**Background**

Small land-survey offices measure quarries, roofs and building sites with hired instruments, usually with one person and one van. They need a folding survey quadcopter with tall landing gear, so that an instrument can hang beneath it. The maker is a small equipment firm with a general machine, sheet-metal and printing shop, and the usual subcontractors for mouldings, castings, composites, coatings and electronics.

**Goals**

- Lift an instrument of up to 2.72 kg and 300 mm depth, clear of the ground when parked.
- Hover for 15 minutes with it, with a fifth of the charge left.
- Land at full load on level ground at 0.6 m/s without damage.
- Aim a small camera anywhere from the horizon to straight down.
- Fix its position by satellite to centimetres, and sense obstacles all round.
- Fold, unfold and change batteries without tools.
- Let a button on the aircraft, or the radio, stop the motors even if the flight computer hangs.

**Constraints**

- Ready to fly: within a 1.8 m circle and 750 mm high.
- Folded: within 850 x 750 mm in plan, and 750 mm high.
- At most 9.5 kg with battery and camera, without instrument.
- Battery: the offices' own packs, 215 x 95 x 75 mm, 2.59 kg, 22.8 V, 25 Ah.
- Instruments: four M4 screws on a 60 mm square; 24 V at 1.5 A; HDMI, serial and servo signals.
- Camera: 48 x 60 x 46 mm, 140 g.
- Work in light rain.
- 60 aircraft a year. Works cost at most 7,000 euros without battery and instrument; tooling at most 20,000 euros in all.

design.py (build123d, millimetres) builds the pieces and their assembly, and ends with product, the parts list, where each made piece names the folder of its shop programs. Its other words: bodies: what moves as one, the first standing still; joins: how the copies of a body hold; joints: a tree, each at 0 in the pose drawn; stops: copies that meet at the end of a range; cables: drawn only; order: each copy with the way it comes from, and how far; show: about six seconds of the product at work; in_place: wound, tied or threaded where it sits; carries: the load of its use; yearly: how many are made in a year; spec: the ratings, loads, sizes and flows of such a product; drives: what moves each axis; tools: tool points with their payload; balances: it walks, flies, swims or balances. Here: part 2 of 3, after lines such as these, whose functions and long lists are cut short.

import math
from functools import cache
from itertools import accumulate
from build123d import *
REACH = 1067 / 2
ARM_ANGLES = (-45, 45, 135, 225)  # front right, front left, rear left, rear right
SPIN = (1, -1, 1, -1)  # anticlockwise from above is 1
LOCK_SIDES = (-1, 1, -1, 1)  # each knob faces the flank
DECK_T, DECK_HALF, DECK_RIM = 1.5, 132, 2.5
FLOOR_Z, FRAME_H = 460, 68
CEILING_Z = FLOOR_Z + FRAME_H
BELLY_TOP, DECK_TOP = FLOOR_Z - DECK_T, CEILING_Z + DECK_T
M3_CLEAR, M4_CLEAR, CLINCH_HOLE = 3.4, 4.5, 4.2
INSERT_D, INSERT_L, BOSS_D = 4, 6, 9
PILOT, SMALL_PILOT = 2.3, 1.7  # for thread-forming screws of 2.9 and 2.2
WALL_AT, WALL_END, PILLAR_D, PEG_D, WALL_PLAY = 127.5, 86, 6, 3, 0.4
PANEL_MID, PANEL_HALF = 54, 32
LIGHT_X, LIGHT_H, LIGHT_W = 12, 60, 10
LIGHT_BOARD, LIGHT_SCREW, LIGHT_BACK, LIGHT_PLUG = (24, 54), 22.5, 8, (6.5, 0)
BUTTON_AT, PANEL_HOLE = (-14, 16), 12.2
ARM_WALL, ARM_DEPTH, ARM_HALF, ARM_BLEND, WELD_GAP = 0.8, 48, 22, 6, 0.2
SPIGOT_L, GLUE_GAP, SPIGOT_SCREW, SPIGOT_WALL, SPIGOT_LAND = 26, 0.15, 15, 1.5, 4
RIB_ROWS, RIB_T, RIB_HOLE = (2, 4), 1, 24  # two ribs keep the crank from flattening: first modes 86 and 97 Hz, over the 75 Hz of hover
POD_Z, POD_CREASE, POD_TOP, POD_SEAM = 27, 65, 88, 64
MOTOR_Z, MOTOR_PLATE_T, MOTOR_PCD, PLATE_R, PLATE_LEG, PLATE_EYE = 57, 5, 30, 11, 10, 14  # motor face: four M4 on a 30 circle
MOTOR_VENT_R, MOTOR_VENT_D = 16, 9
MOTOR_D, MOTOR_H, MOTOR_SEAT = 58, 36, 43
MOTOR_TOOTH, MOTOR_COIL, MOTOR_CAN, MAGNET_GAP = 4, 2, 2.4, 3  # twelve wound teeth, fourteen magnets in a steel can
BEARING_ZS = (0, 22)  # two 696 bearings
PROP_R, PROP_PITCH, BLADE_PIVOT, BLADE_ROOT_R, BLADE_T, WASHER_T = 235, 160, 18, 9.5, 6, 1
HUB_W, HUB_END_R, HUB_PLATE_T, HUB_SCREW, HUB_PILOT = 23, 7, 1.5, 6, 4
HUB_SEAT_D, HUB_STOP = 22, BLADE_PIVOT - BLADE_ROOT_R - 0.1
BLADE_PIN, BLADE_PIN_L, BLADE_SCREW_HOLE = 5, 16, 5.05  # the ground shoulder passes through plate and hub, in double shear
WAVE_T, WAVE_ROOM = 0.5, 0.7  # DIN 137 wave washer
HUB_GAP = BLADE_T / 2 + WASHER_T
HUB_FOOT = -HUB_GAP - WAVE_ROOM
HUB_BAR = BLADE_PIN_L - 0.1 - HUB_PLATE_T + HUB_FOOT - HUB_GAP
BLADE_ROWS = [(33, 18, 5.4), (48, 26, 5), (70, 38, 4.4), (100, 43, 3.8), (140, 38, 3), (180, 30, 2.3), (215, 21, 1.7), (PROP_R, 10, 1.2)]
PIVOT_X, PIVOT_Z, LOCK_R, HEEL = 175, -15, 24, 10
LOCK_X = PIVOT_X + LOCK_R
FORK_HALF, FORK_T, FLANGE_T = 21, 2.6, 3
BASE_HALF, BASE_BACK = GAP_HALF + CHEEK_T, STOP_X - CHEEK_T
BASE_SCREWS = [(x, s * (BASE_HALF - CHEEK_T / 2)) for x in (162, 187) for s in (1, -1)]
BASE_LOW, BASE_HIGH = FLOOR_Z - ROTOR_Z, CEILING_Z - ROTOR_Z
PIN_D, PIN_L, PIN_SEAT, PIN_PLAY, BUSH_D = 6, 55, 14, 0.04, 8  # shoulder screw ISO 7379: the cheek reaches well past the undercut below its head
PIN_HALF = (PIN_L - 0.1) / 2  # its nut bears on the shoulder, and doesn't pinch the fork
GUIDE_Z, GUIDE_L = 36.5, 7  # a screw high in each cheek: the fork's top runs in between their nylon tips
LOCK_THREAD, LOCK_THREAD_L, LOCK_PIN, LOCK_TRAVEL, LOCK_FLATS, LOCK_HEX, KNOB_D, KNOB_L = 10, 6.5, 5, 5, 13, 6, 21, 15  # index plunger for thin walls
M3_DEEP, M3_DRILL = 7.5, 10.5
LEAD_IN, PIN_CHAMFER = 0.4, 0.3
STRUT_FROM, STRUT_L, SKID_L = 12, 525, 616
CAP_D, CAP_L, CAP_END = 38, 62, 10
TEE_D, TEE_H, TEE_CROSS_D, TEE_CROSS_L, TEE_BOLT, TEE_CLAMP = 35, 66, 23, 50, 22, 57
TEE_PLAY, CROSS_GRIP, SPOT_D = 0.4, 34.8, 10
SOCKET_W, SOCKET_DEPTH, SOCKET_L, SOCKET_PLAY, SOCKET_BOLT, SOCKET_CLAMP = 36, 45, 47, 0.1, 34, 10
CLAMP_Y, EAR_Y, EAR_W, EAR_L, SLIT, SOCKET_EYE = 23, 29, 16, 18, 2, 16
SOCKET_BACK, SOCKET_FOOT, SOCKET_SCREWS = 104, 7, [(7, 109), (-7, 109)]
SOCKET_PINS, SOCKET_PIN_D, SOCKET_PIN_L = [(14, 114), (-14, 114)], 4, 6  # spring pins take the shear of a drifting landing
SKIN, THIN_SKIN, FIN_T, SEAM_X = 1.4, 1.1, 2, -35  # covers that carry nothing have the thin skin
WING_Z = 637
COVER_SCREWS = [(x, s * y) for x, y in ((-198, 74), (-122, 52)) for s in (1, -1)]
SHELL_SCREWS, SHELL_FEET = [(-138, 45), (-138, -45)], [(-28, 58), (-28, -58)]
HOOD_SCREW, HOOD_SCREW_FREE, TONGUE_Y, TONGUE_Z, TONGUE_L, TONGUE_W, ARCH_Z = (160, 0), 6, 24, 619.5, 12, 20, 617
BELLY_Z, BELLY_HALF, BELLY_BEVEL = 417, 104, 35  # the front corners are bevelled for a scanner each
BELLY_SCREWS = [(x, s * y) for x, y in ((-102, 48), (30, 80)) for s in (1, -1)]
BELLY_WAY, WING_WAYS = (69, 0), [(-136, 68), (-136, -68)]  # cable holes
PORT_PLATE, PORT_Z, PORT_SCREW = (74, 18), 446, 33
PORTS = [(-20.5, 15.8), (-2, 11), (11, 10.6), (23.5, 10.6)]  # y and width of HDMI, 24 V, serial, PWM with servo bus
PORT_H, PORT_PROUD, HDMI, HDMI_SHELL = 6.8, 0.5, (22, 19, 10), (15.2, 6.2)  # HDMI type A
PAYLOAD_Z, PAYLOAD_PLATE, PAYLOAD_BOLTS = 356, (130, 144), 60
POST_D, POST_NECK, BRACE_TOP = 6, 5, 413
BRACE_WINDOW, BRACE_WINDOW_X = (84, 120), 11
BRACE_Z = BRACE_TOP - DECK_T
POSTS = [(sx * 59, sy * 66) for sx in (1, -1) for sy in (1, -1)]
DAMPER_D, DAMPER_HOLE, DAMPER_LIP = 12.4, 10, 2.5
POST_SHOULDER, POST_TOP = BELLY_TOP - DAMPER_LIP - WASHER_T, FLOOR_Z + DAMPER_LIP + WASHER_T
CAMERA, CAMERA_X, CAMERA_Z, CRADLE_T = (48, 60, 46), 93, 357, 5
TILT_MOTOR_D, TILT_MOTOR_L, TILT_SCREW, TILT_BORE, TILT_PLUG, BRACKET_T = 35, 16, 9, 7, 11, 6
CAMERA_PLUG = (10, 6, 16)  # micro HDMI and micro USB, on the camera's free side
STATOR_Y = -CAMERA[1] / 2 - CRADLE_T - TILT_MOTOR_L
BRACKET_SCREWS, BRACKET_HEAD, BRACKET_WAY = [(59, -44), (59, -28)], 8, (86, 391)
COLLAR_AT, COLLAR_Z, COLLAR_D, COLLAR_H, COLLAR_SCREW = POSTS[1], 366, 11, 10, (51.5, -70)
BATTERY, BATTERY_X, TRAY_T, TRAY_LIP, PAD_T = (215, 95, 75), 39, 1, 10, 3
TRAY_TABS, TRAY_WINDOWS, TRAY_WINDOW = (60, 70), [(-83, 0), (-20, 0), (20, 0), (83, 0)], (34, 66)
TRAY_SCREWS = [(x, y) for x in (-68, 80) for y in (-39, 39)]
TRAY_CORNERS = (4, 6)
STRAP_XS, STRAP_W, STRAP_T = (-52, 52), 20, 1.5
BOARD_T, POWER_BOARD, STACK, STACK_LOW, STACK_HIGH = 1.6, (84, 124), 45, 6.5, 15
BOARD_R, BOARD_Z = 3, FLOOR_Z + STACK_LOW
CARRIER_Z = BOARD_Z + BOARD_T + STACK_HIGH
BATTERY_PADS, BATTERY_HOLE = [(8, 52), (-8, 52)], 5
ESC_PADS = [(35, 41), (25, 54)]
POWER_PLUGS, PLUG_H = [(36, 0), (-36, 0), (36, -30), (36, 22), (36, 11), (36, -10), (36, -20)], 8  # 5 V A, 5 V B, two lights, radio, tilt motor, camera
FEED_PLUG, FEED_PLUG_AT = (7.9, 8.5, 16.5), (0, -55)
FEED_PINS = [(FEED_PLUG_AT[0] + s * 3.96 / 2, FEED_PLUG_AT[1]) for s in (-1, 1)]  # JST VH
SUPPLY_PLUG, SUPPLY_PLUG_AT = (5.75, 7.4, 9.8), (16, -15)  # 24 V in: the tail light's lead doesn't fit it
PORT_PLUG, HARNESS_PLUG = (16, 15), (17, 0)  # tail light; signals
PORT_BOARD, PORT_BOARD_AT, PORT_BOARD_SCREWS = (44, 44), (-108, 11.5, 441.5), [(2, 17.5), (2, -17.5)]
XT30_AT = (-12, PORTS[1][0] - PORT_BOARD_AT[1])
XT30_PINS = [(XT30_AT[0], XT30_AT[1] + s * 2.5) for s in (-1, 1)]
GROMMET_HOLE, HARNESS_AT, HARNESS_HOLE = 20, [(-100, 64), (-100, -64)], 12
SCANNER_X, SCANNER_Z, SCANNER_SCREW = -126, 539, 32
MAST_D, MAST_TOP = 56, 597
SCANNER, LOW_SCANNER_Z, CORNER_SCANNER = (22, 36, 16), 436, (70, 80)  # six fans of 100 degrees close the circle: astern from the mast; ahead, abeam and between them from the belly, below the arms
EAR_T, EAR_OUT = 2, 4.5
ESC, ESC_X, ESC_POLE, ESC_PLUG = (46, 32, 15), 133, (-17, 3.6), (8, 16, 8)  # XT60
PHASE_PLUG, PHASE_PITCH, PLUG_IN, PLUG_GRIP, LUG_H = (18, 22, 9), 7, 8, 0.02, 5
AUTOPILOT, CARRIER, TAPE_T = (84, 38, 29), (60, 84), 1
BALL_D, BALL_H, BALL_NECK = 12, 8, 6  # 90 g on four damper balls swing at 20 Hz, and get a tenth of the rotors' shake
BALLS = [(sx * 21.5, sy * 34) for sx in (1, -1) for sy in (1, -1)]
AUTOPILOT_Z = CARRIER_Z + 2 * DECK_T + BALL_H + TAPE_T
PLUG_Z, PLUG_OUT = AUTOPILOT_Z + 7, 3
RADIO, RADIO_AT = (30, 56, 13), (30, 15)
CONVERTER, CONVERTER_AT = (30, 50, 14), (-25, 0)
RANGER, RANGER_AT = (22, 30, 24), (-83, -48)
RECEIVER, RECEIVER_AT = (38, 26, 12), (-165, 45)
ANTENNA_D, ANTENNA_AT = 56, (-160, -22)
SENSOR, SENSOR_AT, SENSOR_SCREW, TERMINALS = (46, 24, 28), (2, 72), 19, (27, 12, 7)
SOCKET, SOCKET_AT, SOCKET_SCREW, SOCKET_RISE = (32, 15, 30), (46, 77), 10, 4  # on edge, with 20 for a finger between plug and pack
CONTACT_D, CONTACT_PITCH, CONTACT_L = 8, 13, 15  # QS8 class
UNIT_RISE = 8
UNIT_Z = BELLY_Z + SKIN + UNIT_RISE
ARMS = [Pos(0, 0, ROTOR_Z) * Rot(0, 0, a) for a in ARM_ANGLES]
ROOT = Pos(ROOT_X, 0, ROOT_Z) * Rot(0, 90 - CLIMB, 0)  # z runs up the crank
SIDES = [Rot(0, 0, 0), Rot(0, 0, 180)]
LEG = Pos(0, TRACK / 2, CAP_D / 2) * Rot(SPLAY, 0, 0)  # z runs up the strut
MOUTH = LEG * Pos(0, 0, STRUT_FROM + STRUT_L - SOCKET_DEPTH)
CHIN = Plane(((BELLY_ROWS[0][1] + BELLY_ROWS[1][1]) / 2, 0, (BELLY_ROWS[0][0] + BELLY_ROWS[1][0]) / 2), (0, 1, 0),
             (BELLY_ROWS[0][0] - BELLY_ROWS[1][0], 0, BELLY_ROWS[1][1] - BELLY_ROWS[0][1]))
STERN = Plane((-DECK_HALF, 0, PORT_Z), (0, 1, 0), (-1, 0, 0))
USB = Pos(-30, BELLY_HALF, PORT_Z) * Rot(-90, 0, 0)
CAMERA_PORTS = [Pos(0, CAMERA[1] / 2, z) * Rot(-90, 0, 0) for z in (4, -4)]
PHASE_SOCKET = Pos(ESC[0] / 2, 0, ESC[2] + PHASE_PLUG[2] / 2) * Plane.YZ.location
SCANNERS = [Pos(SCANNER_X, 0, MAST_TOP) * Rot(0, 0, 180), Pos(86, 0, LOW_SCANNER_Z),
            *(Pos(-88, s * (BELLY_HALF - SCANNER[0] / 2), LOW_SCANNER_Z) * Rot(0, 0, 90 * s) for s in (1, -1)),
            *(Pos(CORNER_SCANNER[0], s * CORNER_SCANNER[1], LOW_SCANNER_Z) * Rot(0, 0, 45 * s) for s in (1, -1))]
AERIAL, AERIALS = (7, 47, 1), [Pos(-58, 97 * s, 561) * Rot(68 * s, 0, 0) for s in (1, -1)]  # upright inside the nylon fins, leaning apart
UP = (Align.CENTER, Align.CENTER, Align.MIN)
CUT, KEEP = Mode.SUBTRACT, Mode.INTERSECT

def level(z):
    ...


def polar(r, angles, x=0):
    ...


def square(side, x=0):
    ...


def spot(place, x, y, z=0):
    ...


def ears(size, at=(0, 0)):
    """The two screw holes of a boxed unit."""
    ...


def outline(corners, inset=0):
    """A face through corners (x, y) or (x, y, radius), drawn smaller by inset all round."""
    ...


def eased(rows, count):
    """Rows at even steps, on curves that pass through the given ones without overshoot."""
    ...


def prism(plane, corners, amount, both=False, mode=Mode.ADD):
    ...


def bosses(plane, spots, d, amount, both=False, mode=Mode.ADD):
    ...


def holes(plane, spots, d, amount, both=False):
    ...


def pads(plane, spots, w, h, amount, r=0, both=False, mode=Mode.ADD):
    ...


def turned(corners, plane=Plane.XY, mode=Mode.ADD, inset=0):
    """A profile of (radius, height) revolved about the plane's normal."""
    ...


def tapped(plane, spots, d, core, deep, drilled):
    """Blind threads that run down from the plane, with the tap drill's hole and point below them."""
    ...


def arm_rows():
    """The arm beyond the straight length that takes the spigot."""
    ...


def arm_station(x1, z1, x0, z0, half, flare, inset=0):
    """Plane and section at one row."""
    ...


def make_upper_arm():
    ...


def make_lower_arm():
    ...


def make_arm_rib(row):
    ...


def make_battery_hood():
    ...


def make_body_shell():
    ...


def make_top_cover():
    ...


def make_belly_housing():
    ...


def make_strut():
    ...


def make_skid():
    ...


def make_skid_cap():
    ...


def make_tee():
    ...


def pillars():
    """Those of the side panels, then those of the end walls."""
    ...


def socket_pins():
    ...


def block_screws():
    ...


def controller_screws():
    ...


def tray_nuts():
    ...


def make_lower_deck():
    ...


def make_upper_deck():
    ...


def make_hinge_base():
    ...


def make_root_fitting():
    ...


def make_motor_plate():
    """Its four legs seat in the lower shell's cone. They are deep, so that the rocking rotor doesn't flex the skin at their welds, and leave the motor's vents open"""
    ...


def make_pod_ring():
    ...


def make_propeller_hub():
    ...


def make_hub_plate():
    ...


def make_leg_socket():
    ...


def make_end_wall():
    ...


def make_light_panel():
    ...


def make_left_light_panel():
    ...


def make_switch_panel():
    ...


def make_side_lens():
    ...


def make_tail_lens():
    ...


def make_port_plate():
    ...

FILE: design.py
def make_scanner_plate():
    with BuildPart() as plate:
        pads(Plane.XY, [(-5, 0)], 74, 112, DECK_T, r=8)
        holes(Plane.XY, square(SCANNER_SCREW), M3_CLEAR, DECK_T)
        holes(Plane.XY, [(0, 0)], 32, DECK_T)
        pads(Plane.XY, [(0, 40), (0, -40)], 48, 18, DECK_T, r=6, mode=CUT)
    return plate.part


def make_scanner_mast():
    r, height = MAST_D / 2, MAST_TOP - SCANNER_Z - DECK_T
    with BuildPart() as mast:
        turned([(r - THIN_SKIN, 0), (r, 0), (r, height), (0, height), (0, height - SKIN), (r - THIN_SKIN, height - SKIN)])
        bosses(Plane.XY, square(SCANNER_SCREW), BOSS_D + 1, 10)
        holes(Plane.XY, square(SCANNER_SCREW), INSERT_D, INSERT_L + 1.5)
        bosses(level(height), ears(SCANNER), 7, -UNIT_RISE)
        holes(level(height), ears(SCANNER), PILOT, -UNIT_RISE)
    return mast.part


def make_autopilot_carrier():
    """One on the spacers, one on the damper balls."""
    with BuildPart() as plate:
        pads(Plane.XY, [(0, 0)], *CARRIER, DECK_T, r=9)
        holes(Plane.XY, square(STACK), M3_CLEAR, DECK_T)
        holes(Plane.XY, BALLS, BALL_NECK, DECK_T)
        pads(Plane.XY, [(0, 0)], 30, 70, DECK_T, r=6, mode=CUT)
    return plate.part


def make_autopilot_pad():
    with BuildPart() as pad:
        pads(Plane.XY, [(0, 0)], CARRIER[0] - 2, AUTOPILOT[1] - 2, TAPE_T, r=4)
    return pad.part


def make_battery_tray():
    length, width, _ = BATTERY
    with BuildPart() as tray:
        pads(Plane.XY, [(0, 0)], length - 2 * TRAY_T, width - 2 * TRAY_T, TRAY_T, r=TRAY_CORNERS[0])
        for angle, half, wide in ((0, length / 2, TRAY_TABS[1]), (90, width / 2, TRAY_TABS[0]), (180, length / 2, TRAY_TABS[1]), (270, width / 2, TRAY_TABS[0])):
            inside = half + TRAY_T
            lip = [(half - 5, 0), (inside + TRAY_T, 0, 2 * TRAY_T), (inside + TRAY_T, TRAY_LIP), (inside, TRAY_LIP), (inside, TRAY_T, TRAY_T), (half - 5, TRAY_T)]
            prism(Plane(Rot(0, 0, angle) * Plane.XZ.location), lip, wide / 2, both=True)
        pads(Plane.XY, TRAY_WINDOWS, *TRAY_WINDOW, TRAY_T, r=TRAY_CORNERS[1], mode=CUT)
        holes(Plane.XY, TRAY_SCREWS, M3_CLEAR, TRAY_T)
    return tray.part


def make_battery_pad():
    with BuildPart() as pad:
        pads(Plane.XY, [(0, 0)], BATTERY[0] - 4, BATTERY[1] - 2, PAD_T, r=4)
        holes(Plane.XY, TRAY_SCREWS, 7, PAD_T)
    return pad.part


def tapped_ends(length):
    for face in (level(length), Plane((0, 0, 0), (1, 0, 0), (0, 0, -1))):
        tapped(face, [(0, 0)], 3, 2.5, M3_DEEP, M3_DRILL)


def make_damper_post():
    """Held twice in rubber, in the deck and in the belly's floor, so that it cannot pivot"""
    shoulder, top = POST_SHOULDER - BRACE_TOP, POST_TOP - BRACE_TOP
    with BuildPart() as post:
        turned([(0, 0), (POST_D / 2, 0), (POST_D / 2, shoulder), (POST_NECK / 2, shoulder), (POST_NECK / 2, top - PIN_CHAMFER), (POST_NECK / 2 - PIN_CHAMFER, top), (0, top)])
        tapped_ends(top)
    return post.part


def make_payload_post():
    with BuildPart() as post:
        Cylinder(POST_D / 2, BRACE_Z - PAYLOAD_Z, align=UP)
        tapped_ends(BRACE_Z - PAYLOAD_Z)
    return post.part


def make_payload_brace():
    """The upper plate of the payload's cage, close under the belly."""
    with BuildPart() as brace:
        pads(Plane.XY, [(0, 0)], *PAYLOAD_PLATE, DECK_T, r=4)
        pads(Plane.XY, [(BRACE_WINDOW_X, 0)], *BRACE_WINDOW, DECK_T, r=20, mode=CUT)
        holes(Plane.XY, POSTS + BRACKET_SCREWS, M3_CLEAR, DECK_T)
    return brace.part


def make_payload_plate():
    x, y = PAYLOAD_PLATE[0] / 2, PAYLOAD_PLATE[1] / 2
    with BuildPart() as plate:
        prism(Plane.XY, [(x, y, 4), (-x, y, 4), (-x, -y, 4), (x, -y, 4), (x, -42, 3), (x - 8, -34, 3), (x - 8, 34, 3), (x, 42, 3)], DECK_T)
        holes(Plane.XY, POSTS, M3_CLEAR, DECK_T)
        holes(Plane.XY, square(PAYLOAD_BOLTS), M4_CLEAR, DECK_T)  # the instrument's four M4
    return plate.part


def make_camera_bracket():
    """It rides on the damped cage: its head is screwed to the brace, and its collar clamps a post."""
    face, collar = Plane.XZ.offset(-STATOR_Y), level(COLLAR_Z)
    r, (x, y), (sx, sy) = TILT_MOTOR_D / 2, COLLAR_AT, COLLAR_SCREW
    back, low = sx - 3.5, COLLAR_Z - COLLAR_H / 2
    with BuildPart() as bracket:
        prism(face, [(back, BRACE_Z), (back, BRACE_Z - BRACKET_HEAD), (74, BRACE_Z - 19, 8), (74, low + COLLAR_H + 4, 8), (back, low + COLLAR_H), (back, low), (CAMERA_X - r + 1, CAMERA_Z - 4),
                     (CAMERA_X + r - 1, CAMERA_Z), (104, BRACE_Z - 22, 20), (86, BRACE_Z)], BRACKET_T)
        bosses(face, [(CAMERA_X, CAMERA_Z)], TILT_MOTOR_D, BRACKET_T)
        prism(level(BRACE_Z), [(back, STATOR_Y), (78, STATOR_Y), (x + 5, -22, 4), (x - 5, -22, 4)], -BRACKET_HEAD)
        holes(level(BRACE_Z), BRACKET_SCREWS, INSERT_D, -BRACKET_HEAD)
        prism(collar, [(back, STATOR_Y), (back, sy), (x + 3, sy), (x + 3, STATOR_Y)], COLLAR_H / 2, both=True)
        bosses(collar, [COLLAR_AT], COLLAR_D, COLLAR_H / 2, both=True)
        holes(collar, [COLLAR_AT], POST_D + 0.2, COLLAR_H, both=True)
        pads(collar, [(x - 7, y)], 14, 1, COLLAR_H, both=True, mode=CUT)
        holes(Plane.XZ.offset(-y), [(sx, COLLAR_Z)], M3_CLEAR, y - sy)
        holes(Plane.XZ.offset(-y), [(sx, COLLAR_Z)], PILOT, y - STATOR_Y)
        holes(face, [(CAMERA_X + s * TILT_SCREW, CAMERA_Z) for s in (1, -1)], M3_CLEAR, BRACKET_T)
        holes(face, [BRACKET_WAY, (CAMERA_X, CAMERA_Z + TILT_PLUG)], 10, BRACKET_T)  # the tilt motor's leads and plugs
    return bracket.part


def make_camera_cradle():
    face, floor = Plane.XZ.offset(CAMERA[1] / 2), level(-CAMERA[2] / 2)
    with BuildPart() as cradle:
        prism(face, [(-15, -CAMERA[2] / 2 - CRADLE_T), (15, -CAMERA[2] / 2 - CRADLE_T), (15, 15, 14), (-15, 15, 14)], CRADLE_T)
        prism(floor, [(-15, -CAMERA[1] / 2), (15, -CAMERA[1] / 2), (15, 18, 8), (-15, 18, 8)], -CRADLE_T)
        holes(face, polar(TILT_SCREW, (0, 180)), M3_CLEAR, CRADLE_T)
        holes(face, polar(TILT_SCREW, (0, 180)), 6.6, CRADLE_T - 2)
        holes(floor, polar(TILT_SCREW, (90, 270)), M3_CLEAR, -CRADLE_T)
    return cradle.part


def bare_board(size, *drills):
    with BuildPart() as board:
        pads(Plane.XY, [(0, 0)], *size, BOARD_T, r=BOARD_R)
        for spots, d in drills:
            holes(Plane.XY, spots, d, BOARD_T)
    return board.part


def make_power_board():
    leads = [(sx * x, sy * y) for x, y in ESC_PADS for sx, sy in square(2)]
    return bare_board(POWER_BOARD, (square(STACK), 3.2), (BATTERY_PADS, BATTERY_HOLE), (leads, 3.7), (FEED_PINS, 1.7))


def make_port_board():
    return bare_board(PORT_BOARD, (PORT_BOARD_SCREWS, 3.2), (XT30_PINS, 1.9))


def make_light_board():
    return bare_board(LIGHT_BOARD, (polar(LIGHT_SCREW, (90, 270)), 2.7))


# Bought units


def make_motor_base():
    with BuildPart() as base:
        turned([(7.5, 0), (22, 0), (25, 3), (25, 6), (9.5, 6), (9.5, 27), (7.5, 27), (7.5, BEARING_ZS[1]), (6.5, BEARING_ZS[1]), (6.5, 5), (7.5, 5)])
        pads(level(1), [(-25, 0)], 6, 12, 5, r=1)
        holes(Plane.XY, polar(MOTOR_PCD / 2, ARM_ANGLES), 4, 6)
        holes(Plane.XY, polar(MOTOR_VENT_R, range(0, 360, 90)), MOTOR_VENT_D, 6)
    return base.part


def make_motor_windings():
    with BuildPart() as stator:
        with BuildSketch(level(12)):
            Circle(14)
            with PolarLocations(18, 12):
                Rectangle(12, MOTOR_TOOTH)
            with PolarLocations(24, 12):
                Rectangle(2, 10)
            Circle(24.7, mode=KEEP)
            Circle(9.5, mode=CUT)
        extrude(amount=15)
        with BuildSketch(level(9.5)):
            with PolarLocations(18.5, 12):
                RectangleRounded(8, MOTOR_TOOTH + 2 * MOTOR_COIL, 1.5)
        extrude(amount=20)
    return stator.part


def make_motor_bell():
    r = MOTOR_D / 2
    with BuildPart() as bell:
        turned([(0, -3), (2.98, -3), (2.98, 27), (4.2, 27), (4.2, 32), (r - 4, 32), (r - MOTOR_CAN, 30), (r - MOTOR_CAN, 8), (r, 8), (r, 32), (r - 4, MOTOR_H),
                (HUB_SEAT_D / 2, MOTOR_H), (HUB_SEAT_D / 2, MOTOR_SEAT), (1.98, MOTOR_SEAT), (1.98, MOTOR_SEAT + 4), (0, MOTOR_SEAT + 4)])
        holes(level(32), polar(18, range(0, 360, 45)), 10.5, 4)
        holes(level(MOTOR_SEAT), polar(HUB_SCREW, (90, 270)), 3, -7)
    return bell.part


def make_motor_magnets():
    with BuildPart() as magnets:
        with BuildSketch(level(12)):
            Circle(MOTOR_D / 2 - MOTOR_CAN)
            Circle(25.1, mode=CUT)
            with PolarLocations(25, 14):
                Rectangle(2.8, MAGNET_GAP, mode=CUT)
        extrude(amount=15)
    return magnets.part


def make_blade(hand):
    """hand 1 turns anticlockwise. The cambered face is up."""
    sections = []
    for r, chord, thick in eased([(BLADE_PIVOT + 8, 17, 4.6)] + BLADE_ROWS, 14):
        twist = math.degrees(math.atan(PROP_PITCH / (2 * math.pi * r))) * min(1, max(0, (r - 28) / 45))
        points = []
        for face, us in ((1, (1, 0.75, 0.5, 0.3, 0.12, 0.03, 0)), (-1, (0.03, 0.12, 0.3, 0.5, 0.75, 1))):
            for u in us:
                z = 0.12 * chord * u * (1 - u) + face * (1.3 * thick * math.sqrt(u) * (1 - u) + 0.2 * u)
                points.append(Vector(r - BLADE_PIVOT, hand * chord * (0.45 - u), z - 0.3).rotate(Axis.X, hand * twist))
        sections.append(Wire([Edge.make_spline(points, parameters=list(range(len(points)))), Edge.make_line(points[-1], points[0])]))
    with BuildPart() as blade:
        bosses(Plane.XY, [(0, 0)], 2 * BLADE_ROOT_R, BLADE_T / 2, both=True)
        prism(Plane.XZ, [(0, -BLADE_T / 2), (10, -BLADE_T / 2), (15, -0.6), (15, 0.6), (10, BLADE_T / 2), (0, BLADE_T / 2)], BLADE_ROOT_R, both=True)
        add(Solid.make_loft(sections))
        holes(Plane.XY, [(0, 0)], 5.1, BLADE_T, both=True)
    return blade.part


def case(size, eared=True):
    """The case of a bought unit, standing on z = 0, with an ear at each side."""
    pads(Plane.XY, [(0, 0)], *size, r=2.5)
    if eared:
        pads(Plane.XY, [(0, 0)], 10, size[1] + 2 * EAR_OUT + 8, EAR_T, r=3)
        holes(Plane.XY, ears(size), M3_CLEAR, EAR_T)


def make_unit(size):
    with BuildPart() as unit:
        case((*size[:2], size[2] - 3))
        pads(level(size[2] - 3), [(0, s * (size[1] / 2 - 5)) for s in (1, -1)], 16, 6, 3, r=0.5)  # plugs
    return unit.part


def keyed(w, h):
    """A plug's nose, with one corner cut so that it enters one way only."""
    return [(-w / 2, -h / 2), (w / 2, -h / 2), (w / 2, h / 2 - 1.5), (w / 2 - 1.5, h / 2), (-w / 2, h / 2)]


def make_keyed_plug(w, h, length):
    with BuildPart() as plug:
        pads(Plane.XY, [(0, 0)], w, h, length, r=1.5)
        prism(Plane.XY, keyed(w - 2 + PLUG_GRIP, h - 2 + PLUG_GRIP), -PLUG_IN)
    return plug.part


def make_speed_controller():
    length, width, height = ESC
    with BuildPart() as unit:
        case(ESC, eared=False)
        pads(Plane.XY, [(0, 0)], 10, width + 2 * EAR_OUT + 8, LUG_H, r=3)
        holes(Plane.XY, ears(ESC), 3, LUG_H)
        pads(level(height), [(x, 0) for x in range(-9, 4, 3)], 1.8, width, -5, mode=CUT)  # heat sink
        prism(Plane((ESC_POLE[0], 0, height)), keyed(ESC_PLUG[0] - 2, ESC_PLUG[1] - 2), -PLUG_IN, mode=CUT)
        pads(level(height), [(length / 2 - 6, 0)], 12, *PHASE_PLUG[1:])
        prism(Plane(PHASE_SOCKET), keyed(PHASE_PLUG[1] - 2, PHASE_PLUG[2] - 2), -PLUG_IN, mode=CUT)
    return unit.part


def make_autopilot():
    length, width, height = AUTOPILOT
    with BuildPart() as unit:
        case((length, width, 14), eared=False)
        pads(level(14), [(0, 0)], width - 2, width - 2, height - 14, r=4)
        plugs = level(PLUG_Z - AUTOPILOT_Z)
        pads(plugs, [(x, 0) for x in range(-35, 36, 10)], 8, width + 2 * PLUG_OUT, 2, both=True)
        pads(plugs, [(0, y) for y in (-12, 0, 12)], length + 2 * PLUG_OUT, 8, 2, both=True)
    return unit.part


def make_range_finder():
    with BuildPart() as unit:
        case(RANGER)
        bosses(Plane.XY, [(0, 7), (0, -7)], 13, -UNIT_RISE - SKIN)
        holes(level(-UNIT_RISE - SKIN), [(0, 7), (0, -7)], 10, 1.5)
    return unit.part


def make_rtk_antenna():
    with BuildPart() as unit:
        turned([(0, 0), (ANTENNA_D / 2, 0), (ANTENNA_D / 2, 17, 10), (0, 17)])
        pads(Plane.XY, [(0, 0)], 10, ANTENNA_D + 2 * EAR_OUT + 8, EAR_T, r=3)
        holes(Plane.XY, ears((ANTENNA_D, ANTENNA_D)), M3_CLEAR, EAR_T)
    return unit.part


def make_scanner():
    with BuildPart() as unit:
        case(SCANNER)
        holes(Plane.YZ.offset(SCANNER[0] / 2), [(y, SCANNER[2] / 2) for y in (8, -8)], 10, -0.5)
    return unit.part


def make_current_sensor():
    with BuildPart() as unit:
        case(SENSOR, eared=False)
        holes(Plane.XY, polar(SENSOR_SCREW, (0, 180)), 3, 6)
        pads(Plane.XY, [(0, 0)], *TERMINALS[:2], -TERMINALS[2], r=2.5)  # shrouded screw terminals and signal sockets, under the deck
    return unit.part


def make_battery_socket():
    mouth = Plane.YZ.offset(SOCKET[0] / 2).shift_origin((SOCKET[0] / 2, 0, SOCKET[2] / 2))
    with BuildPart() as socket:
        case(SOCKET, eared=False)
        pads(Plane.XY, [(0, 0)], *SOCKET[:2], -SOCKET_RISE, r=2.5)
        holes(level(-SOCKET_RISE), polar(SOCKET_SCREW, (0, 180)), 3, 5.5)
        prism(mouth, keyed(SOCKET[1] - 4, SOCKET[2] - 4), -CONTACT_L, mode=CUT)
        bosses(mouth.offset(-CONTACT_L), polar(CONTACT_PITCH / 2, (90, 270)), CONTACT_D, CONTACT_L - 1)
    return socket.part


def make_battery_plug():
    with BuildPart() as plug:
        pads(Plane.YZ, [(0, 0)], *SOCKET[1:], SOCKET[0], r=2.5)
        prism(Plane.YZ, keyed(SOCKET[1] - 4 + PLUG_GRIP, SOCKET[2] - 4 + PLUG_GRIP), -CONTACT_L)
        holes(Plane.YZ, polar(CONTACT_PITCH / 2, (90, 270)), CONTACT_D, -CONTACT_L)
        pads(Plane.XY, [(x, s * SOCKET[1] / 2) for x in range(8, 28, 4) for s in (1, -1)], 2, 1.2, SOCKET[2], both=True, mode=CUT)  # grip
    return plug.part


def make_lock_barrel():
    r = LOCK_THREAD / 2
    with BuildPart() as barrel:
        turned([(0, -LOCK_THREAD_L), (r - 0.6, -LOCK_THREAD_L), (r, 0.6 - LOCK_THREAD_L), (r, 0), (0, 0)])
        hexagon(Plane.XY, LOCK_FLATS, LOCK_HEX)
        holes(Plane.XY, [(0, 0)], LOCK_PIN + 0.06, LOCK_THREAD_L, both=True)
    return barrel.part


def make_lock_pin():
    r, tip, top = LOCK_PIN / 2, -LOCK_THREAD_L - LOCK_TRAVEL, LOCK_HEX + KNOB_L
    with BuildPart() as pin:
        turned([(0, tip), (r - LEAD_IN, tip), (r, tip + LEAD_IN), (r, LOCK_HEX), (LOCK_FLATS / 2, LOCK_HEX), (LOCK_FLATS / 2, top - 9, 3), (KNOB_D / 2, top - 6, 2), (KNOB_D / 2, top, 3), (0, top)])
    return pin.part


def make_battery():
    with BuildPart() as pack:
        Box(*BATTERY, align=UP)
        fillet(pack.edges(), 4)
    return pack.part


def make_battery_strap():
    y, z = BATTERY[1] / 2, TRAY_T + PAD_T + BATTERY[2]
    loop = [(y, 0, 1), (y, z, 4), (-y, z, 4), (-y, 0, 1)]
    with BuildPart() as strap:
        with BuildSketch(Plane.YZ):
            add(outline(loop, -STRAP_T))
            add(outline(loop), mode=CUT)
        extrude(amount=STRAP_W / 2, both=True)
    return strap.part


def make_camera():
    with BuildPart() as camera:
        Box(*CAMERA)
        fillet(camera.edges(), 4)
        turned([(0, 0), (15, 0), (15, 6), (17, 6), (17, 18, 1), (14, 18), (12, 15), (0, 16)], Plane.YZ.offset(CAMERA[0] / 2))
        holes(level(-CAMERA[2] / 2), polar(TILT_SCREW, (90, 270)), 3, 6)
        for place in CAMERA_PORTS:
            prism(Plane(place), keyed(CAMERA_PLUG[0] - 2, CAMERA_PLUG[1] - 2), -PLUG_IN, mode=CUT)
    return camera.part


def make_tilt_stator():
    with BuildPart() as stator:
        turned([(TILT_BORE / 2, 0), (TILT_MOTOR_D / 2, 0), (TILT_MOTOR_D / 2, 5), (14, 5), (14, 10), (TILT_BORE / 2, 10)])
        holes(Plane.XY, polar(TILT_SCREW, (0, 180)), 3, 5)
    return stator.part


def make_tilt_rotor():
    with BuildPart() as rotor:
        turned([(TILT_BORE / 2, 10.03), (14.03, 10.03), (14.03, 5.5), (TILT_MOTOR_D / 2, 5.5), (TILT_MOTOR_D / 2, TILT_MOTOR_L, 1), (TILT_BORE / 2, TILT_MOTOR_L)])
        holes(level(TILT_MOTOR_L), polar(TILT_SCREW, (0, 180)), 3, -5)
    return rotor.part


def make_panel_unit(sound_hole=0, port=None):
    with BuildPart() as unit:
        turned([(0, -18), (5, -18), (5, -12), (6, -12), (6, 0), (7, 0), (6.5, 1.5), (4.5, 1.5), (4.5, 1.8), (0, 1.8)])
        if sound_hole:
            holes(Plane.XY, [(0, 0)], sound_hole, 2)
        if port:
            pads(level(1.8), [(0, 0)], *port, -6.5, r=1.2, mode=CUT)
    return unit.part


def make_hdmi_socket():
    """Its moulded body is shut in between the port plate and the belly's back stop; its shell stands out through the plate."""
    mouth = DECK_T + PORT_PROUD
    with BuildPart() as socket:
        pads(Plane.XY, [(0, 0)], *HDMI[1:], -HDMI[0], r=1.5)
        pads(Plane.XY, [(0, 0)], *HDMI_SHELL, mouth)
        pads(level(mouth), [(0, 0)], 14, 4.55, -9, r=0.8, mode=CUT)
    return socket.part


def make_plug(length, width, height, mouth=0):
    with BuildPart() as plug:
        pads(Plane.XY, [(0, 0)], length, width, height)
        if mouth:
            pads(Plane.YZ.offset(-length / 2), [(0, height / 2)], width - 1.4, height - 1.4, mouth, r=0.8, mode=CUT)
    return plug.part


def make_payload_socket():
    with BuildPart() as socket:
        pads(Plane.XY, [(-3, 0)], 9, 10.2, 5.2)
        pads(Plane.YZ.offset(-7.5), [(0, 2.6)], 8.6, 3.8, -6.5, r=1.2)
        holes(Plane.YZ.offset(-14), [(2.5, 2.6), (-2.5, 2.6)], 2, 6)
    return socket.part


# Standard parts


def hexagon(plane, flats, amount, mode=Mode.ADD):
    with BuildSketch(plane) as sketch:
        RegularPolygon(flats / 2, 6, major_radius=False)
    extrude(sketch.sketch, amount, mode=mode)


def shank(d, length):
    return [(0, -length), (0.38 * d, -length), (d / 2, 0.12 * d - length), (d / 2, 0)]


def make_cap_screw(d, length):
    head, key = {3: (5.5, 2.5), 4: (7, 3)}[d]
    with BuildPart() as screw:
        turned(shank(d, length) + [(head / 2, 0), (head / 2, 0.9 * d), (0.45 * head, d), (0, d)])
        hexagon(level(d), key, -0.55 * d, CUT)
    return screw.part


def make_button_screw(d, length):
    with BuildPart() as screw:
        turned(shank(d, length) + [(0.95 * d, 0), (0.95 * d, 0.08 * d), (0.7 * d, 0.55 * d, 0.45 * d), (0, 0.55 * d)])
        hexagon(level(0.55 * d), (d + 1) / 2, -0.35 * d, CUT)
    return screw.part


def make_set_screw(d, length):
    with BuildPart() as screw:
        turned(shank(d, length) + [(0, 0)])
        hexagon(Plane.XY, d / 2, -2, CUT)
    return screw.part


def make_tapping_screw(d, length):
    with BuildPart() as screw:
        turned([(0, -length), (0.1 * d, -length), (d / 2, 0.8 * d - length), (d / 2, 0), (0.95 * d, 0), (0.95 * d, 0.83 * d, 1), (0, 0.83 * d)])
        for w, h in ((d, 0.6), (0.6, d)):
            pads(level(0.83 * d), [(0, 0)], w, h, -0.45 * d, mode=CUT)
    return screw.part


def make_shoulder_screw(d, length):
    thread, neck, head = {5: (8, 1.4, 4), 6: (9.5, 1.6, 4.5)}[d]
    m, r = d - 1, (d - PIN_PLAY) / 2
    with BuildPart() as screw:
        turned(shank(m, thread)[:3] + [(m / 2, -neck), (0.38 * m, -neck), (0.38 * m, 0), (r, 0), (r, length), (d / 2 + 2, length), (d / 2 + 2, length + head), (0, length + head)])
        hexagon(level(length + head), d / 2, -head / 2, CUT)
    return screw.part


def make_spring_pin():
    with BuildPart() as pin:
        Cylinder(SOCKET_PIN_D / 2, SOCKET_PIN_L, align=UP)
        chamfer(pin.edges().filter_by(GeomType.CIRCLE), PIN_CHAMFER)
        holes(Plane.XY, [(0, 0)], 0.6 * SOCKET_PIN_D, SOCKET_PIN_L)
        pads(Plane.XY, [(SOCKET_PIN_D / 2, 0)], SOCKET_PIN_D, 0.4, SOCKET_PIN_L, mode=CUT)
    return pin.part


def make_thumb_screw():
    with BuildPart() as screw:
        turned(shank(3, 14)[:3] + [(1.5, -9), (1.1, -9), (1.1, 0), (3, 0), (3, 5), (6, 5), (6, 7.5), (0, 7.5)])
    return screw.part


def make_nut(d, flats, height, collar=0):
    with BuildPart() as nut:
        hexagon(Plane.XY, flats, height)
        if collar:
            bosses(level(height), [(0, 0)], 0.9 * flats, collar)
        holes(Plane.XY, [(0, 0)], d, height + collar)
    return nut.part


def make_spacer():
    with BuildPart() as spacer:
        hexagon(Plane.XY, 5.5, STACK_HIGH)
        turned(shank(3, 6) + [(0, 0)])
        holes(level(STACK_HIGH), [(0, 0)], 3, -7)
    return spacer.part


def make_washer(bore, outside, height):
    with BuildPart() as washer:
        turned([(bore / 2, 0), (outside / 2, 0), (outside / 2, height), (bore / 2, height)])
    return washer.part


def make_insert():
    with BuildPart() as insert:
        turned([(1.5, 0), (INSERT_D / 2, 0), (INSERT_D / 2, -INSERT_L), (1.5, -INSERT_L)])
    return insert.part


def make_lamp():
    with BuildPart() as lamp:
        turned([(0, 0), (2.9, 0), (2.9, 1), (2.5, 1), (2.5, 8.6, 2.4), (0, 8.6)])
        pads(Plane.XY, [(0, 0)], 3, 0.5, -4)
    return lamp.part


def make_flanged(bore, body, length, flange, height):
    with BuildPart() as bush:
        turned([(bore / 2, -length), (body / 2, -length), (body / 2, 0), (flange / 2, 0), (flange / 2, height), (bore / 2, height)])
    return bush.part


def make_grommet(hole, bore, outside, lip):
    with BuildPart() as grommet:
        turned([(bore / 2, lip), (outside / 2, lip, 1), (outside / 2, 0), (hole / 2, 0), (hole / 2, -DECK_T), (outside / 2, -DECK_T), (outside / 2, -DECK_T - lip, 1), (bore / 2, -DECK_T - lip)])
    return grommet.part


def make_damper_ball():
    neck, end = BALL_NECK / 2, BALL_H / 2
    half = [(BALL_D / 2, end, 2.5), (neck, end), (neck, end + DECK_T), (neck + 1, end + DECK_T), (neck, end + DECK_T + 2), (2, end + DECK_T + 2), (2, end - 1), (BALL_D / 2 - 1, end - 1, 1.5)]
    with BuildPart() as ball:
        turned(half + [(r, -z, *round_off) for r, z, *round_off in half[::-1]])
    return ball.part


# Places of the sub-assemblies
FLIP = Rot(180, 0, 0)
PODS = [arm * Pos(REACH, 0, 0) for arm in ARMS]
MOTORS = [pod * Pos(0, 0, MOTOR_Z) * FLIP for pod in PODS]
BLADES = [pod * side * Pos(BLADE_PIVOT, 0, 0) for pod in PODS for side in SIDES]
PIVOTS = [arm * Pos(PIVOT_X, 0, PIVOT_Z) * Rot(-90 * s, 0, 0) for arm in ARMS for s in (1, -1)]
LOCKS = [arm * Pos(LOCK_X, s * BASE_HALF, PIVOT_Z) * Rot(-90 * s, 0, 0) for arm, s in zip(ARMS, LOCK_SIDES)]
GUIDES = [arm * Pos(PIVOT_X, s * BASE_HALF, GUIDE_Z) * Rot(-90 * s, 0, 0) for arm in ARMS for s in (1, -1)]
HINGE_PINS = [arm * Pos(PIVOT_X, s * (PIN_HALF - PIN_L), PIVOT_Z) * Rot(-90 * s, 0, 0) for arm, s in zip(ARMS, LOCK_SIDES)]
RIBS = [arm_station(*arm_rows()[row])[0].offset(-RIB_T / 2).location for row in RIB_ROWS]
BLADE_PINS = [place * Pos(0, 0, HUB_GAP + HUB_BAR) for place in BLADES]

CONTROLLERS = [arm * Pos(ESC_X, 0, BASE_LOW) for arm in ARMS]
BATTERY_PLUG = Pos(SOCKET_AT[0] + SOCKET[0] / 2, SOCKET_AT[1], DECK_TOP + SOCKET_RISE + SOCKET[2] / 2)
LEGS, MOUTHS = [side * LEG for side in SIDES], [side * MOUTH for side in SIDES]
WALL_Z = FLOOR_Z + FRAME_H / 2
LIGHT_PANELS, SWITCH_PANELS = ([Pos(x, 0, WALL_Z) * side * Pos(0, -WALL_AT) * Rot(90, 0, 0) for side in SIDES] for x in (PANEL_MID, -PANEL_MID))
LENSES = [panel * Pos(s * LIGHT_X, 0) for panel, s in zip(LIGHT_PANELS, (1, -1))]
LIGHTS = [place * Pos(0, 0, -LIGHT_BACK - BOARD_T) * side for place, side in zip(LENSES, SIDES)]
BUTTONS = [panel * Pos(*BUTTON_AT, SKIN / 2) for panel in SWITCH_PANELS]
CROSS_BOLTS = [leg * Pos(0, 0, TEE_BOLT) * Rot(-90, 0, 0) for leg in LEGS] + [mouth * Pos(0, 0, SOCKET_BOLT) * Rot(0, -90 * s, 0) for mouth, s in zip(MOUTHS, (1, -1))]
TEE_CLAMPS = [leg * Pos(0, CLAMP_Y, TEE_CLAMP) * Rot(0, -90, 0) for leg in LEGS]
PORT_BOARD_TOP = Pos(PORT_BOARD_AT) * Pos(0, 0, BOARD_T)
PORT_FACE = -DECK_HALF - DECK_T - PORT_PROUD
EYE = Pos(CAMERA_X, 0, CAMERA_Z)
TILT_MOTOR = EYE * Pos(0, STATOR_Y, 0) * Rot(-90, 0, 0)
BATTERY_Z, WING_UNIT_Z = DECK_TOP + TRAY_T + PAD_T, WING_Z + UNIT_RISE

if __name__ == "__main__":
    upper_arm, lower_arm, hinge_base, root_fitting = make_upper_arm(), make_lower_arm(), make_hinge_base(), make_root_fitting()
    hinge_pin, lock_barrel, lock_pin, spring_pin = make_shoulder_screw(PIN_D, PIN_L), make_lock_barrel(), make_lock_pin(), make_spring_pin()
    inner_rib, outer_rib, guide_screw = make_arm_rib(RIB_ROWS[0]), make_arm_rib(RIB_ROWS[1]), make_button_screw(3, GUIDE_L)
    motor_plate, pod_ring, hub, hub_plate = make_motor_plate(), make_pod_ring(), make_propeller_hub(), make_hub_plate()
    motor_base, windings, bell, magnets = make_motor_base(), make_motor_windings(), make_motor_bell(), make_motor_magnets()
    bearing, shaft_clip, blades = make_washer(6, 15, 5), make_washer(5.96, 10, 1.5), {hand: make_blade(hand) for hand in (1, -1)}
    leg_socket, strut, skid, tee, cap = make_leg_socket(), make_strut(), make_skid(), make_tee(), make_skid_cap()
    end_wall, switch_panel, lens, light_board = make_end_wall(), make_switch_panel(), make_side_lens(), make_light_board()
    post, damper, controller, aerial = make_payload_post(), make_grommet(DAMPER_HOLE, POST_NECK, DAMPER_D, DAMPER_LIP), make_speed_controller(), make_plug(*AERIAL)
    damper_post, post_grommet, scanner, carrier, ball = make_damper_post(), make_grommet(DAMPER_HOLE, POST_D, DAMPER_D, 2), make_scanner(), make_autopilot_carrier(), make_damper_ball()
    feed_plug, phase_plug, camera_plug = make_keyed_plug(*ESC_PLUG), make_keyed_plug(*PHASE_PLUG[1:], PHASE_PLUG[0]), make_keyed_plug(*CAMERA_PLUG)
    plug, port_socket = make_plug(4.5, 6, PLUG_H), make_plug(7.6, 10, 4.8, 5)
    bush, clinch_nut = make_flanged(PIN_D, BUSH_D, 3, 12, 1), make_flanged(3, CLINCH_HOLE, 0.9, 6.3, 1.5)
    insert, standoff, stud, spacer = make_insert(), make_washer(3, CLINCH_HOLE, STACK_LOW + DECK_T), make_set_screw(3, 12), make_spacer()
    m3x6, m3x8, m3x10, m3x12, m4x8, m4x10 = (make_button_screw(*size) for size in ((3, 6), (3, 8), (3, 10), (3, 12), (4, 8), (4, 10)))
    cap_m3x25, cap_m3x40, cap_m4x16, cap_m4x25 = (make_cap_screw(*size) for size in ((3, 25), (3, 40), (4, 16), (4, 25)))
    long_screw, small_screw, blade_screw = make_tapping_screw(2.9, 9.5), make_tapping_screw(2.2, 9.5), make_shoulder_screw(BLADE_PIN, BLADE_PIN_L)
    m3_nut, m4_nut, m5_nut, panel_nut = make_nut(3, 5.5, 2.4, 1.6), make_nut(4, 7, 3.2, 1.8), make_nut(5, 8, 4.7, 1.5), make_nut(12, 14, 3)
    m3_washer, m4_washer, m5_washer = make_washer(3.2, 7, 0.5), make_washer(4.3, 9, 0.8), make_washer(5.3, 10, WASHER_T)
    large_washer, wave_washer, grommet = make_washer(5.3, 15, WASHER_T), make_washer(5.3, 10, WAVE_T), make_grommet(HARNESS_HOLE, 8, 16, 2)

    assembly = Compound(children=[
        Pos(0, 0, BELLY_TOP) * make_lower_deck(),  # Lower deck-1
        Pos(0, 0, CEILING_Z) * make_upper_deck(),  # Upper deck-1
        *[arm * hinge_base for arm in ARMS],  # Hinge base
        *[arm * Pos(x, y, BASE_LOW - DECK_T) * FLIP * m3x8 for arm in ARMS for x, y in BASE_SCREWS],  # Deck screw
        *[arm * Pos(x, y, BASE_HIGH + DECK_T) * m3x8 for arm in ARMS for x, y in BASE_SCREWS],  # Deck screw
        *[side * Pos(WALL_AT, 0, WALL_Z) * Plane.YZ.location * end_wall for side in SIDES],  # End wall
        LIGHT_PANELS[0] * make_light_panel(),  # Light panel-1
        LIGHT_PANELS[1] * make_left_light_panel(),  # Left light panel-1
        *[place * switch_panel for place in SWITCH_PANELS],  # Switch panel
        LENSES[0] * Pos(0, 0, SKIN / 2) * lens,  # Red lens-1
        LENSES[1] * Pos(0, 0, SKIN / 2) * lens,  # Blue lens-1
        *[place * light_board for place in LIGHTS],  # Light board
        *[place * Pos(*LIGHT_PLUG) * FLIP * plug for place in LIGHTS],  # Light plug
        *[place * Pos(0, s * LIGHT_SCREW) * FLIP * small_screw for place in LIGHTS for s in (1, -1)],  # Light screw
        BUTTONS[0] * make_panel_unit(),  # Safety button-1
        BUTTONS[1] * make_panel_unit(3),  # Buzzer-1
        *[place * Pos(0, 0, -SKIN) * FLIP * panel_nut for place in (*BUTTONS, USB)],  # Panel nut
        *[Pos(x, y, BELLY_TOP) * FLIP * long_screw for x, y in pillars()],  # Panel screw

        *[arm * ROOT * root_fitting for arm in ARMS],  # Root fitting
        *[place * Pos(0, 0, FORK_HALF) * bush for place in PIVOTS],  # Hinge bush
        *[place * hinge_pin for place in HINGE_PINS],  # Hinge pin
        *[place * FLIP * m5_washer for place in HINGE_PINS],  # Pivot washer
        *[place * FLIP * Pos(0, 0, WASHER_T) * m5_nut for place in HINGE_PINS],  # Pivot nut
        *[place * guide_screw for place in GUIDES],  # Guide screw
        *[place * lock_barrel for place in LOCKS],  # Lock barrel
        *[place * lock_pin for place in LOCKS],  # Lock pin
        *[arm * upper_arm for arm in ARMS],  # Upper arm shell
        *[arm * lower_arm for arm in ARMS],  # Lower arm shell
        *[arm * ROOT * side * Pos(ARM_DEPTH / 2, 0, SPIGOT_SCREW) * Rot(0, 90, 0) * m3x8 for arm in ARMS for side in SIDES],  # Spigot screw
        *[arm * RIBS[0] * inner_rib for arm in ARMS],  # Inner arm rib
        *[arm * RIBS[1] * outer_rib for arm in ARMS],  # Outer arm rib
        *[pod * Pos(0, 0, MOTOR_Z) * motor_plate for pod in PODS],  # Motor plate
        *[pod * Pos(x, y, MOTOR_Z + MOTOR_PLATE_T) * m4x10 for pod in PODS for x, y in polar(MOTOR_PCD / 2, ARM_ANGLES)],  # Motor screw
        *[pod * Pos(0, 0, POD_Z) * pod_ring for pod in PODS],  # Pod ring

        *[motor * motor_base for motor in MOTORS],  # Motor base
        *[motor * windings for motor in MOTORS],  # Motor windings
        *[motor * Pos(0, 0, z) * bearing for motor in MOTORS for z in BEARING_ZS],  # Motor bearing
        *[motor * bell for motor in MOTORS],  # Motor bell
        *[motor * magnets for motor in MOTORS],  # Motor magnets
        *[motor * Pos(0, 0, -1.55) * shaft_clip for motor in MOTORS],  # Motor collar
        *[pod * hub for pod in PODS],  # Propeller hub
        *[pod * Pos(0, 0, HUB_FOOT - HUB_PLATE_T) * hub_plate for pod in PODS],  # Hub plate
        *[pod * Pos(0, s * HUB_SCREW, HUB_FOOT - HUB_PLATE_T) * FLIP * cap_m3x25 for pod in PODS for s in (1, -1)],  # Hub screw
        *[place * blades[1] for k, place in enumerate(BLADES) if SPIN[k // 2] == 1],  # Anticlockwise blade
        *[place * blades[-1] for k, place in enumerate(BLADES) if SPIN[k // 2] == -1],  # Clockwise blade
        *[place * Pos(0, 0, z) * m5_washer for place in BLADES for z in (BLADE_T / 2, -HUB_GAP)],  # Blade washer
        *[place * Pos(0, 0, -HUB_GAP - WAVE_T) * wave_washer for place in BLADES],  # Wave washer
        *[place * FLIP * blade_screw for place in BLADE_PINS],  # Blade screw
        *[place * m4_washer for place in BLADE_PINS],  # Blade nut washer
        *[place * Pos(0, 0, 0.8) * m4_nut for place in BLADE_PINS],  # Blade nut

        *[mouth * leg_socket for mouth in MOUTHS],  # Leg socket
        *[side * Pos(x, y, BELLY_TOP) * FLIP * m4x8 for side in SIDES for x, y in SOCKET_SCREWS],  # Socket screw
        *[side * Pos(x, y, DECK_TOP) * m4x8 for side in SIDES for x, y in SOCKET_SCREWS],  # Socket screw
        *[Pos(x, y, z) * spring_pin for z in (BELLY_TOP, DECK_TOP - SOCKET_PIN_L) for x, y in socket_pins()],  # Socket pin
        *[mouth * Pos(EAR_W / 2, CLAMP_Y, SOCKET_CLAMP) * Rot(0, 90, 0) * cap_m4x16 for mouth in MOUTHS],  # Pinch screw
        *[leg * Pos(0, 0, STRUT_FROM) * strut for leg in LEGS],  # Strut
        *[leg * tee for leg in LEGS],  # Tee
        *[leg * skid for leg in LEGS],  # Skid
        *[leg * side * Pos(SKID_L / 2 + CAP_END - CAP_L, 0, 0) * Rot(0, 90, 0) * cap for leg in LEGS for side in SIDES],  # Skid cap
        *[place * side * Pos(0, 0, EAR_W / 2) * m4_washer for place in TEE_CLAMPS for side in (Pos(), FLIP)],  # Tee washer
        *[place * Pos(0, 0, EAR_W / 2 + 0.8) * cap_m4x25 for place in TEE_CLAMPS],  # Tee screw
        *[place * FLIP * Pos(0, 0, EAR_W / 2 + 0.8) * m4_nut for place in TEE_CLAMPS],  # Tee nut
        *[place * Pos(0, 0, CROSS_GRIP / 2) * cap_m3x40 for place in CROSS_BOLTS],  # Cross bolt
        *[place * FLIP * Pos(0, 0, CROSS_GRIP / 2) * m3_nut for place in CROSS_BOLTS],  # Cross nut

        *[place * controller for place in CONTROLLERS],  # Speed controller
        *[place * Pos(ESC_POLE[0], 0, ESC[2]) * feed_plug for place in CONTROLLERS],  # Controller plug
        *[place * PHASE_SOCKET * phase_plug for place in CONTROLLERS],  # Phase plug
        *[Pos(x, y, BELLY_TOP) * FLIP * m3x8 for x, y in controller_screws()],  # Controller screw
        *[Pos(x, y, BELLY_TOP) * standoff for x, y in square(STACK)],  # Standoff
        Pos(0, 0, BOARD_Z) * make_power_board(),  # Power board-1
        *[Pos(x, y, BOARD_Z + BOARD_T) * plug for x, y in POWER_PLUGS],  # Board plug
        Pos(*FEED_PLUG_AT, BOARD_Z + BOARD_T) * make_plug(*FEED_PLUG),  # Feed plug-1
        *[Pos(x, y, BOARD_Z + BOARD_T) * spacer for x, y in square(STACK)],  # Spacer
        *[Pos(0, 0, CARRIER_Z + z) * carrier for z in (0, DECK_T + BALL_H)],  # Autopilot carrier
        *[Pos(x, y, CARRIER_Z + DECK_T + BALL_H / 2) * ball for x, y in BALLS],  # Autopilot damper
        *[Pos(x, y, CARRIER_Z + DECK_T) * m3x6 for x, y in square(STACK)],  # Carrier screw
        Pos(0, 0, AUTOPILOT_Z - TAPE_T) * make_autopilot_pad(),  # Autopilot pad-1
        Pos(0, 0, AUTOPILOT_Z) * make_autopilot(),  # Flight controller-1
        *[Pos(x, y, DECK_TOP) * grommet for x, y in HARNESS_AT + POSTS[2:]],  # Harness grommet
        Pos(*SENSOR_AT, DECK_TOP) * make_current_sensor(),  # Current sensor-1
        Pos(*SOCKET_AT, DECK_TOP + SOCKET_RISE) * make_battery_socket(),  # Battery socket-1
        BATTERY_PLUG * make_battery_plug(),  # Battery plug-1
        *[Pos(x, y, CEILING_Z) * FLIP * m3x6 for x, y in block_screws()],  # Block screw
        Pos(BATTERY_X, 0, DECK_TOP) * make_battery_tray(),  # Battery tray-1
        *[Pos(x, y, CEILING_Z) * FLIP * clinch_nut for x, y in tray_nuts() + SHELL_FEET + [HOOD_SCREW]],  # Upper clinch nut
        *[Pos(x, y, DECK_TOP + TRAY_T) * m3x6 for x, y in tray_nuts()],  # Tray screw
        Pos(BATTERY_X, 0, DECK_TOP + TRAY_T) * make_battery_pad(),  # Battery pad-1
        Pos(BATTERY_X, 0, BATTERY_Z) * make_battery(),  # Battery-1
        *[Pos(BATTERY_X + x, 0, DECK_TOP) * make_battery_strap() for x in STRAP_XS],  # Battery strap

        Pos() * make_body_shell(),  # Body shell-1
        *[Pos(x, y, DECK_TOP) * FLIP * insert for x, y in SHELL_SCREWS],  # Shell insert
        *[Pos(x, y, CEILING_Z) * FLIP * m3x8 for x, y in SHELL_SCREWS],  # Shell screw
        *[Pos(x, y, DECK_TOP + 2.5) * m3x8 for x, y in SHELL_FEET],  # Shell screw
        Pos() * make_battery_hood(),  # Battery hood-1
        Pos(*HOOD_SCREW, DECK_TOP + HOOD_SCREW_FREE) * FLIP * insert,  # Hood insert-1
        Pos(*HOOD_SCREW, CEILING_Z - 1.5) * FLIP * make_thumb_screw(),  # Thumb screw-1
        Pos() * make_top_cover(),  # Top cover-1
        *[Pos(x, y, WING_Z + 12) * insert for x, y in COVER_SCREWS],  # Cover insert
        *[Pos(x, y, WING_Z + 14) * m3x8 for x, y in COVER_SCREWS],  # Cover screw
        Pos(*ANTENNA_AT, WING_UNIT_Z) * make_rtk_antenna(),  # RTK antenna-1
        Pos(*RECEIVER_AT, WING_UNIT_Z) * make_unit(RECEIVER),  # RTK receiver-1
        *[Pos(x, y, WING_UNIT_Z + EAR_T) * long_screw for x, y in ears(RECEIVER, RECEIVER_AT) + ears((ANTENNA_D, ANTENNA_D), ANTENNA_AT)],  # Wing screw
        Pos(SCANNER_X, 0, SCANNER_Z) * make_scanner_plate(),  # Scanner plate-1
        Pos(SCANNER_X, 0, SCANNER_Z + DECK_T) * make_scanner_mast(),  # Scanner mast-1
        *[Pos(x, y, SCANNER_Z + DECK_T) * FLIP * insert for x, y in square(SCANNER_SCREW, SCANNER_X)],  # Mast insert
        *[Pos(x, y, SCANNER_Z - 6) * FLIP * m3x12 for x, y in square(SCANNER_SCREW, SCANNER_X)],  # Mast screw
        *[place * scanner for place in SCANNERS],  # Laser scanner
        *[place * Pos(x, y, EAR_T) * long_screw for place in SCANNERS for x, y in ears(SCANNER)],  # Scanner screw

        Pos() * make_belly_housing(),  # Belly housing-1
        Pos(*BELLY_WAY, BELLY_Z + SKIN) * make_grommet(GROMMET_HOLE, 15, 25, 2),  # Camera grommet-1
        USB * make_panel_unit(port=(8.4, 2.6)),  # USB socket-1
        *[Pos(x, y, FLOOR_Z) * clinch_nut for x, y in BELLY_SCREWS],  # Lower clinch nut
        *[Pos(x, y, BELLY_TOP - 2.5) * FLIP * m3x8 for x, y in BELLY_SCREWS],  # Belly screw
        Pos(*RADIO_AT, UNIT_Z) * make_unit(RADIO),  # Radio-1
        *[place * aerial for place in AERIALS],  # Radio antenna
        Pos(*CONVERTER_AT, UNIT_Z) * make_unit(CONVERTER),  # Payload converter-1
        Pos(*RANGER_AT, UNIT_Z) * make_range_finder(),  # Range finder-1
        *[Pos(x, y, UNIT_Z + EAR_T) * long_screw for x, y in ears(RADIO, RADIO_AT) + ears(CONVERTER, CONVERTER_AT) + ears(RANGER, RANGER_AT)],  # Unit screw
        Pos(PORT_BOARD_AT) * make_port_board(),  # Port board-1
        *[PORT_BOARD_TOP * Pos(x, y) * long_screw for x, y in PORT_BOARD_SCREWS],  # Board screw
        PORT_BOARD_TOP * Pos(*SUPPLY_PLUG_AT) * make_plug(*SUPPLY_PLUG),  # Supply plug-1
        PORT_BOARD_TOP * Pos(*PORT_PLUG) * plug,  # Port plug-1
        PORT_BOARD_TOP * Pos(*HARNESS_PLUG) * make_plug(4.5, 14, PLUG_H),  # Harness plug-1
        PORT_BOARD_TOP * Pos(*XT30_AT) * make_payload_socket(),  # Payload socket-1
        *[Pos(PORT_FACE + 3.8, y, PORT_BOARD_AT[2] + BOARD_T) * port_socket for y, _ in PORTS[2:]],  # Signal socket
        STERN.location * Pos(PORTS[0][0], 0) * make_hdmi_socket(),  # HDMI socket-1
        STERN.location * make_port_plate(),  # Port plate-1
        *[STERN.location * Pos(s * PORT_SCREW, 0, DECK_T) * small_screw for s in (1, -1)],  # Port screw
        CHIN.location * make_tail_lens(),  # Tail lens-1
        CHIN.location * Pos(0, 0, -4) * make_lamp(),  # Tail lamp-1

        *[Pos(x, y, FLOOR_Z) * damper for x, y in POSTS],  # Payload damper
        *[Pos(x, y, BRACE_TOP) * damper_post for x, y in POSTS],  # Damper post
        *[Pos(x, y, BELLY_Z + SKIN) * post_grommet for x, y in POSTS],  # Post grommet
        *[Pos(x, y, BRACE_Z - 5) * FLIP * stud for x, y in POSTS],  # Post stud
        Pos(0, 0, BRACE_Z) * make_payload_brace(),  # Payload brace-1
        *[Pos(x, y, PAYLOAD_Z) * post for x, y in POSTS],  # Payload post
        *[Pos(x, y, z) * large_washer for z in (POST_SHOULDER, POST_TOP - WASHER_T) for x, y in POSTS],  # Damper washer
        *[Pos(x, y, POST_TOP) * m3_washer for x, y in POSTS],  # Post washer
        *[Pos(x, y, POST_TOP + 0.5) * m3x6 for x, y in POSTS],  # Post screw
        Pos(0, 0, PAYLOAD_Z - DECK_T) * make_payload_plate(),  # Payload plate-1
        *[Pos(x, y, PAYLOAD_Z - DECK_T) * FLIP * m3x8 for x, y in POSTS],  # Payload screw
        Pos() * make_camera_bracket(),  # Camera bracket-1
        *[Pos(x, y, BRACE_Z) * insert for x, y in BRACKET_SCREWS],  # Bracket insert
        *[Pos(x, y, BRACE_TOP) * m3x8 for x, y in BRACKET_SCREWS],  # Bracket screw
        Pos(*COLLAR_SCREW, COLLAR_Z) * Rot(90, 0, 0) * make_tapping_screw(2.9, 13),  # Collar screw-1
        TILT_MOTOR * make_tilt_stator(),  # Tilt stator-1
        TILT_MOTOR * make_tilt_rotor(),  # Tilt rotor-1
        *[TILT_MOTOR * Pos(s * TILT_SCREW, 0, -BRACKET_T) * FLIP * m3x10 for s in (1, -1)],  # Stator screw
        *[TILT_MOTOR * Pos(s * TILT_SCREW, 0, TILT_MOTOR_L + 2) * m3x6 for s in (1, -1)],  # Cradle screw
        EYE * make_camera_cradle(),  # Camera cradle-1
        EYE * make_camera(),  # Camera-1
        *[EYE * place * camera_plug for place in CAMERA_PORTS],  # Camera plug
        *[EYE * Pos(0, s * TILT_SCREW, -CAMERA[2] / 2 - CRADLE_T) * FLIP * m3x10 for s in (1, -1)],  # Camera screw
    ])


X, Y, Z = [1, 0, 0], [0, 1, 0], [0, 0, 1]
AFT, RIGHT, BELOW = [-1, 0, 0], [0, -1, 0], [0, 0, -1]
FOUR = (1, 2, 3, 4)


def copies(name, count, first=1):
    return [f"{name}-{k}" for k in range(first, first + count)]


def own(name, n, count=1):
    """The copies that belong to arm, leg or side n."""
    return copies(name, count, count * (n - 1) + 1)


def way(place, x=0, y=0, z=1):
    return [round(v, 5) for v in Vector(spot(place, x, y, z)) - place.position]


def put(names, side=None, travel=40):
    return {"put": [names] if isinstance(names, str) else names, **({"from": side, "travel": travel} if side else {})}


def group(name, *steps):
    return {"group": name, "steps": list(steps)}
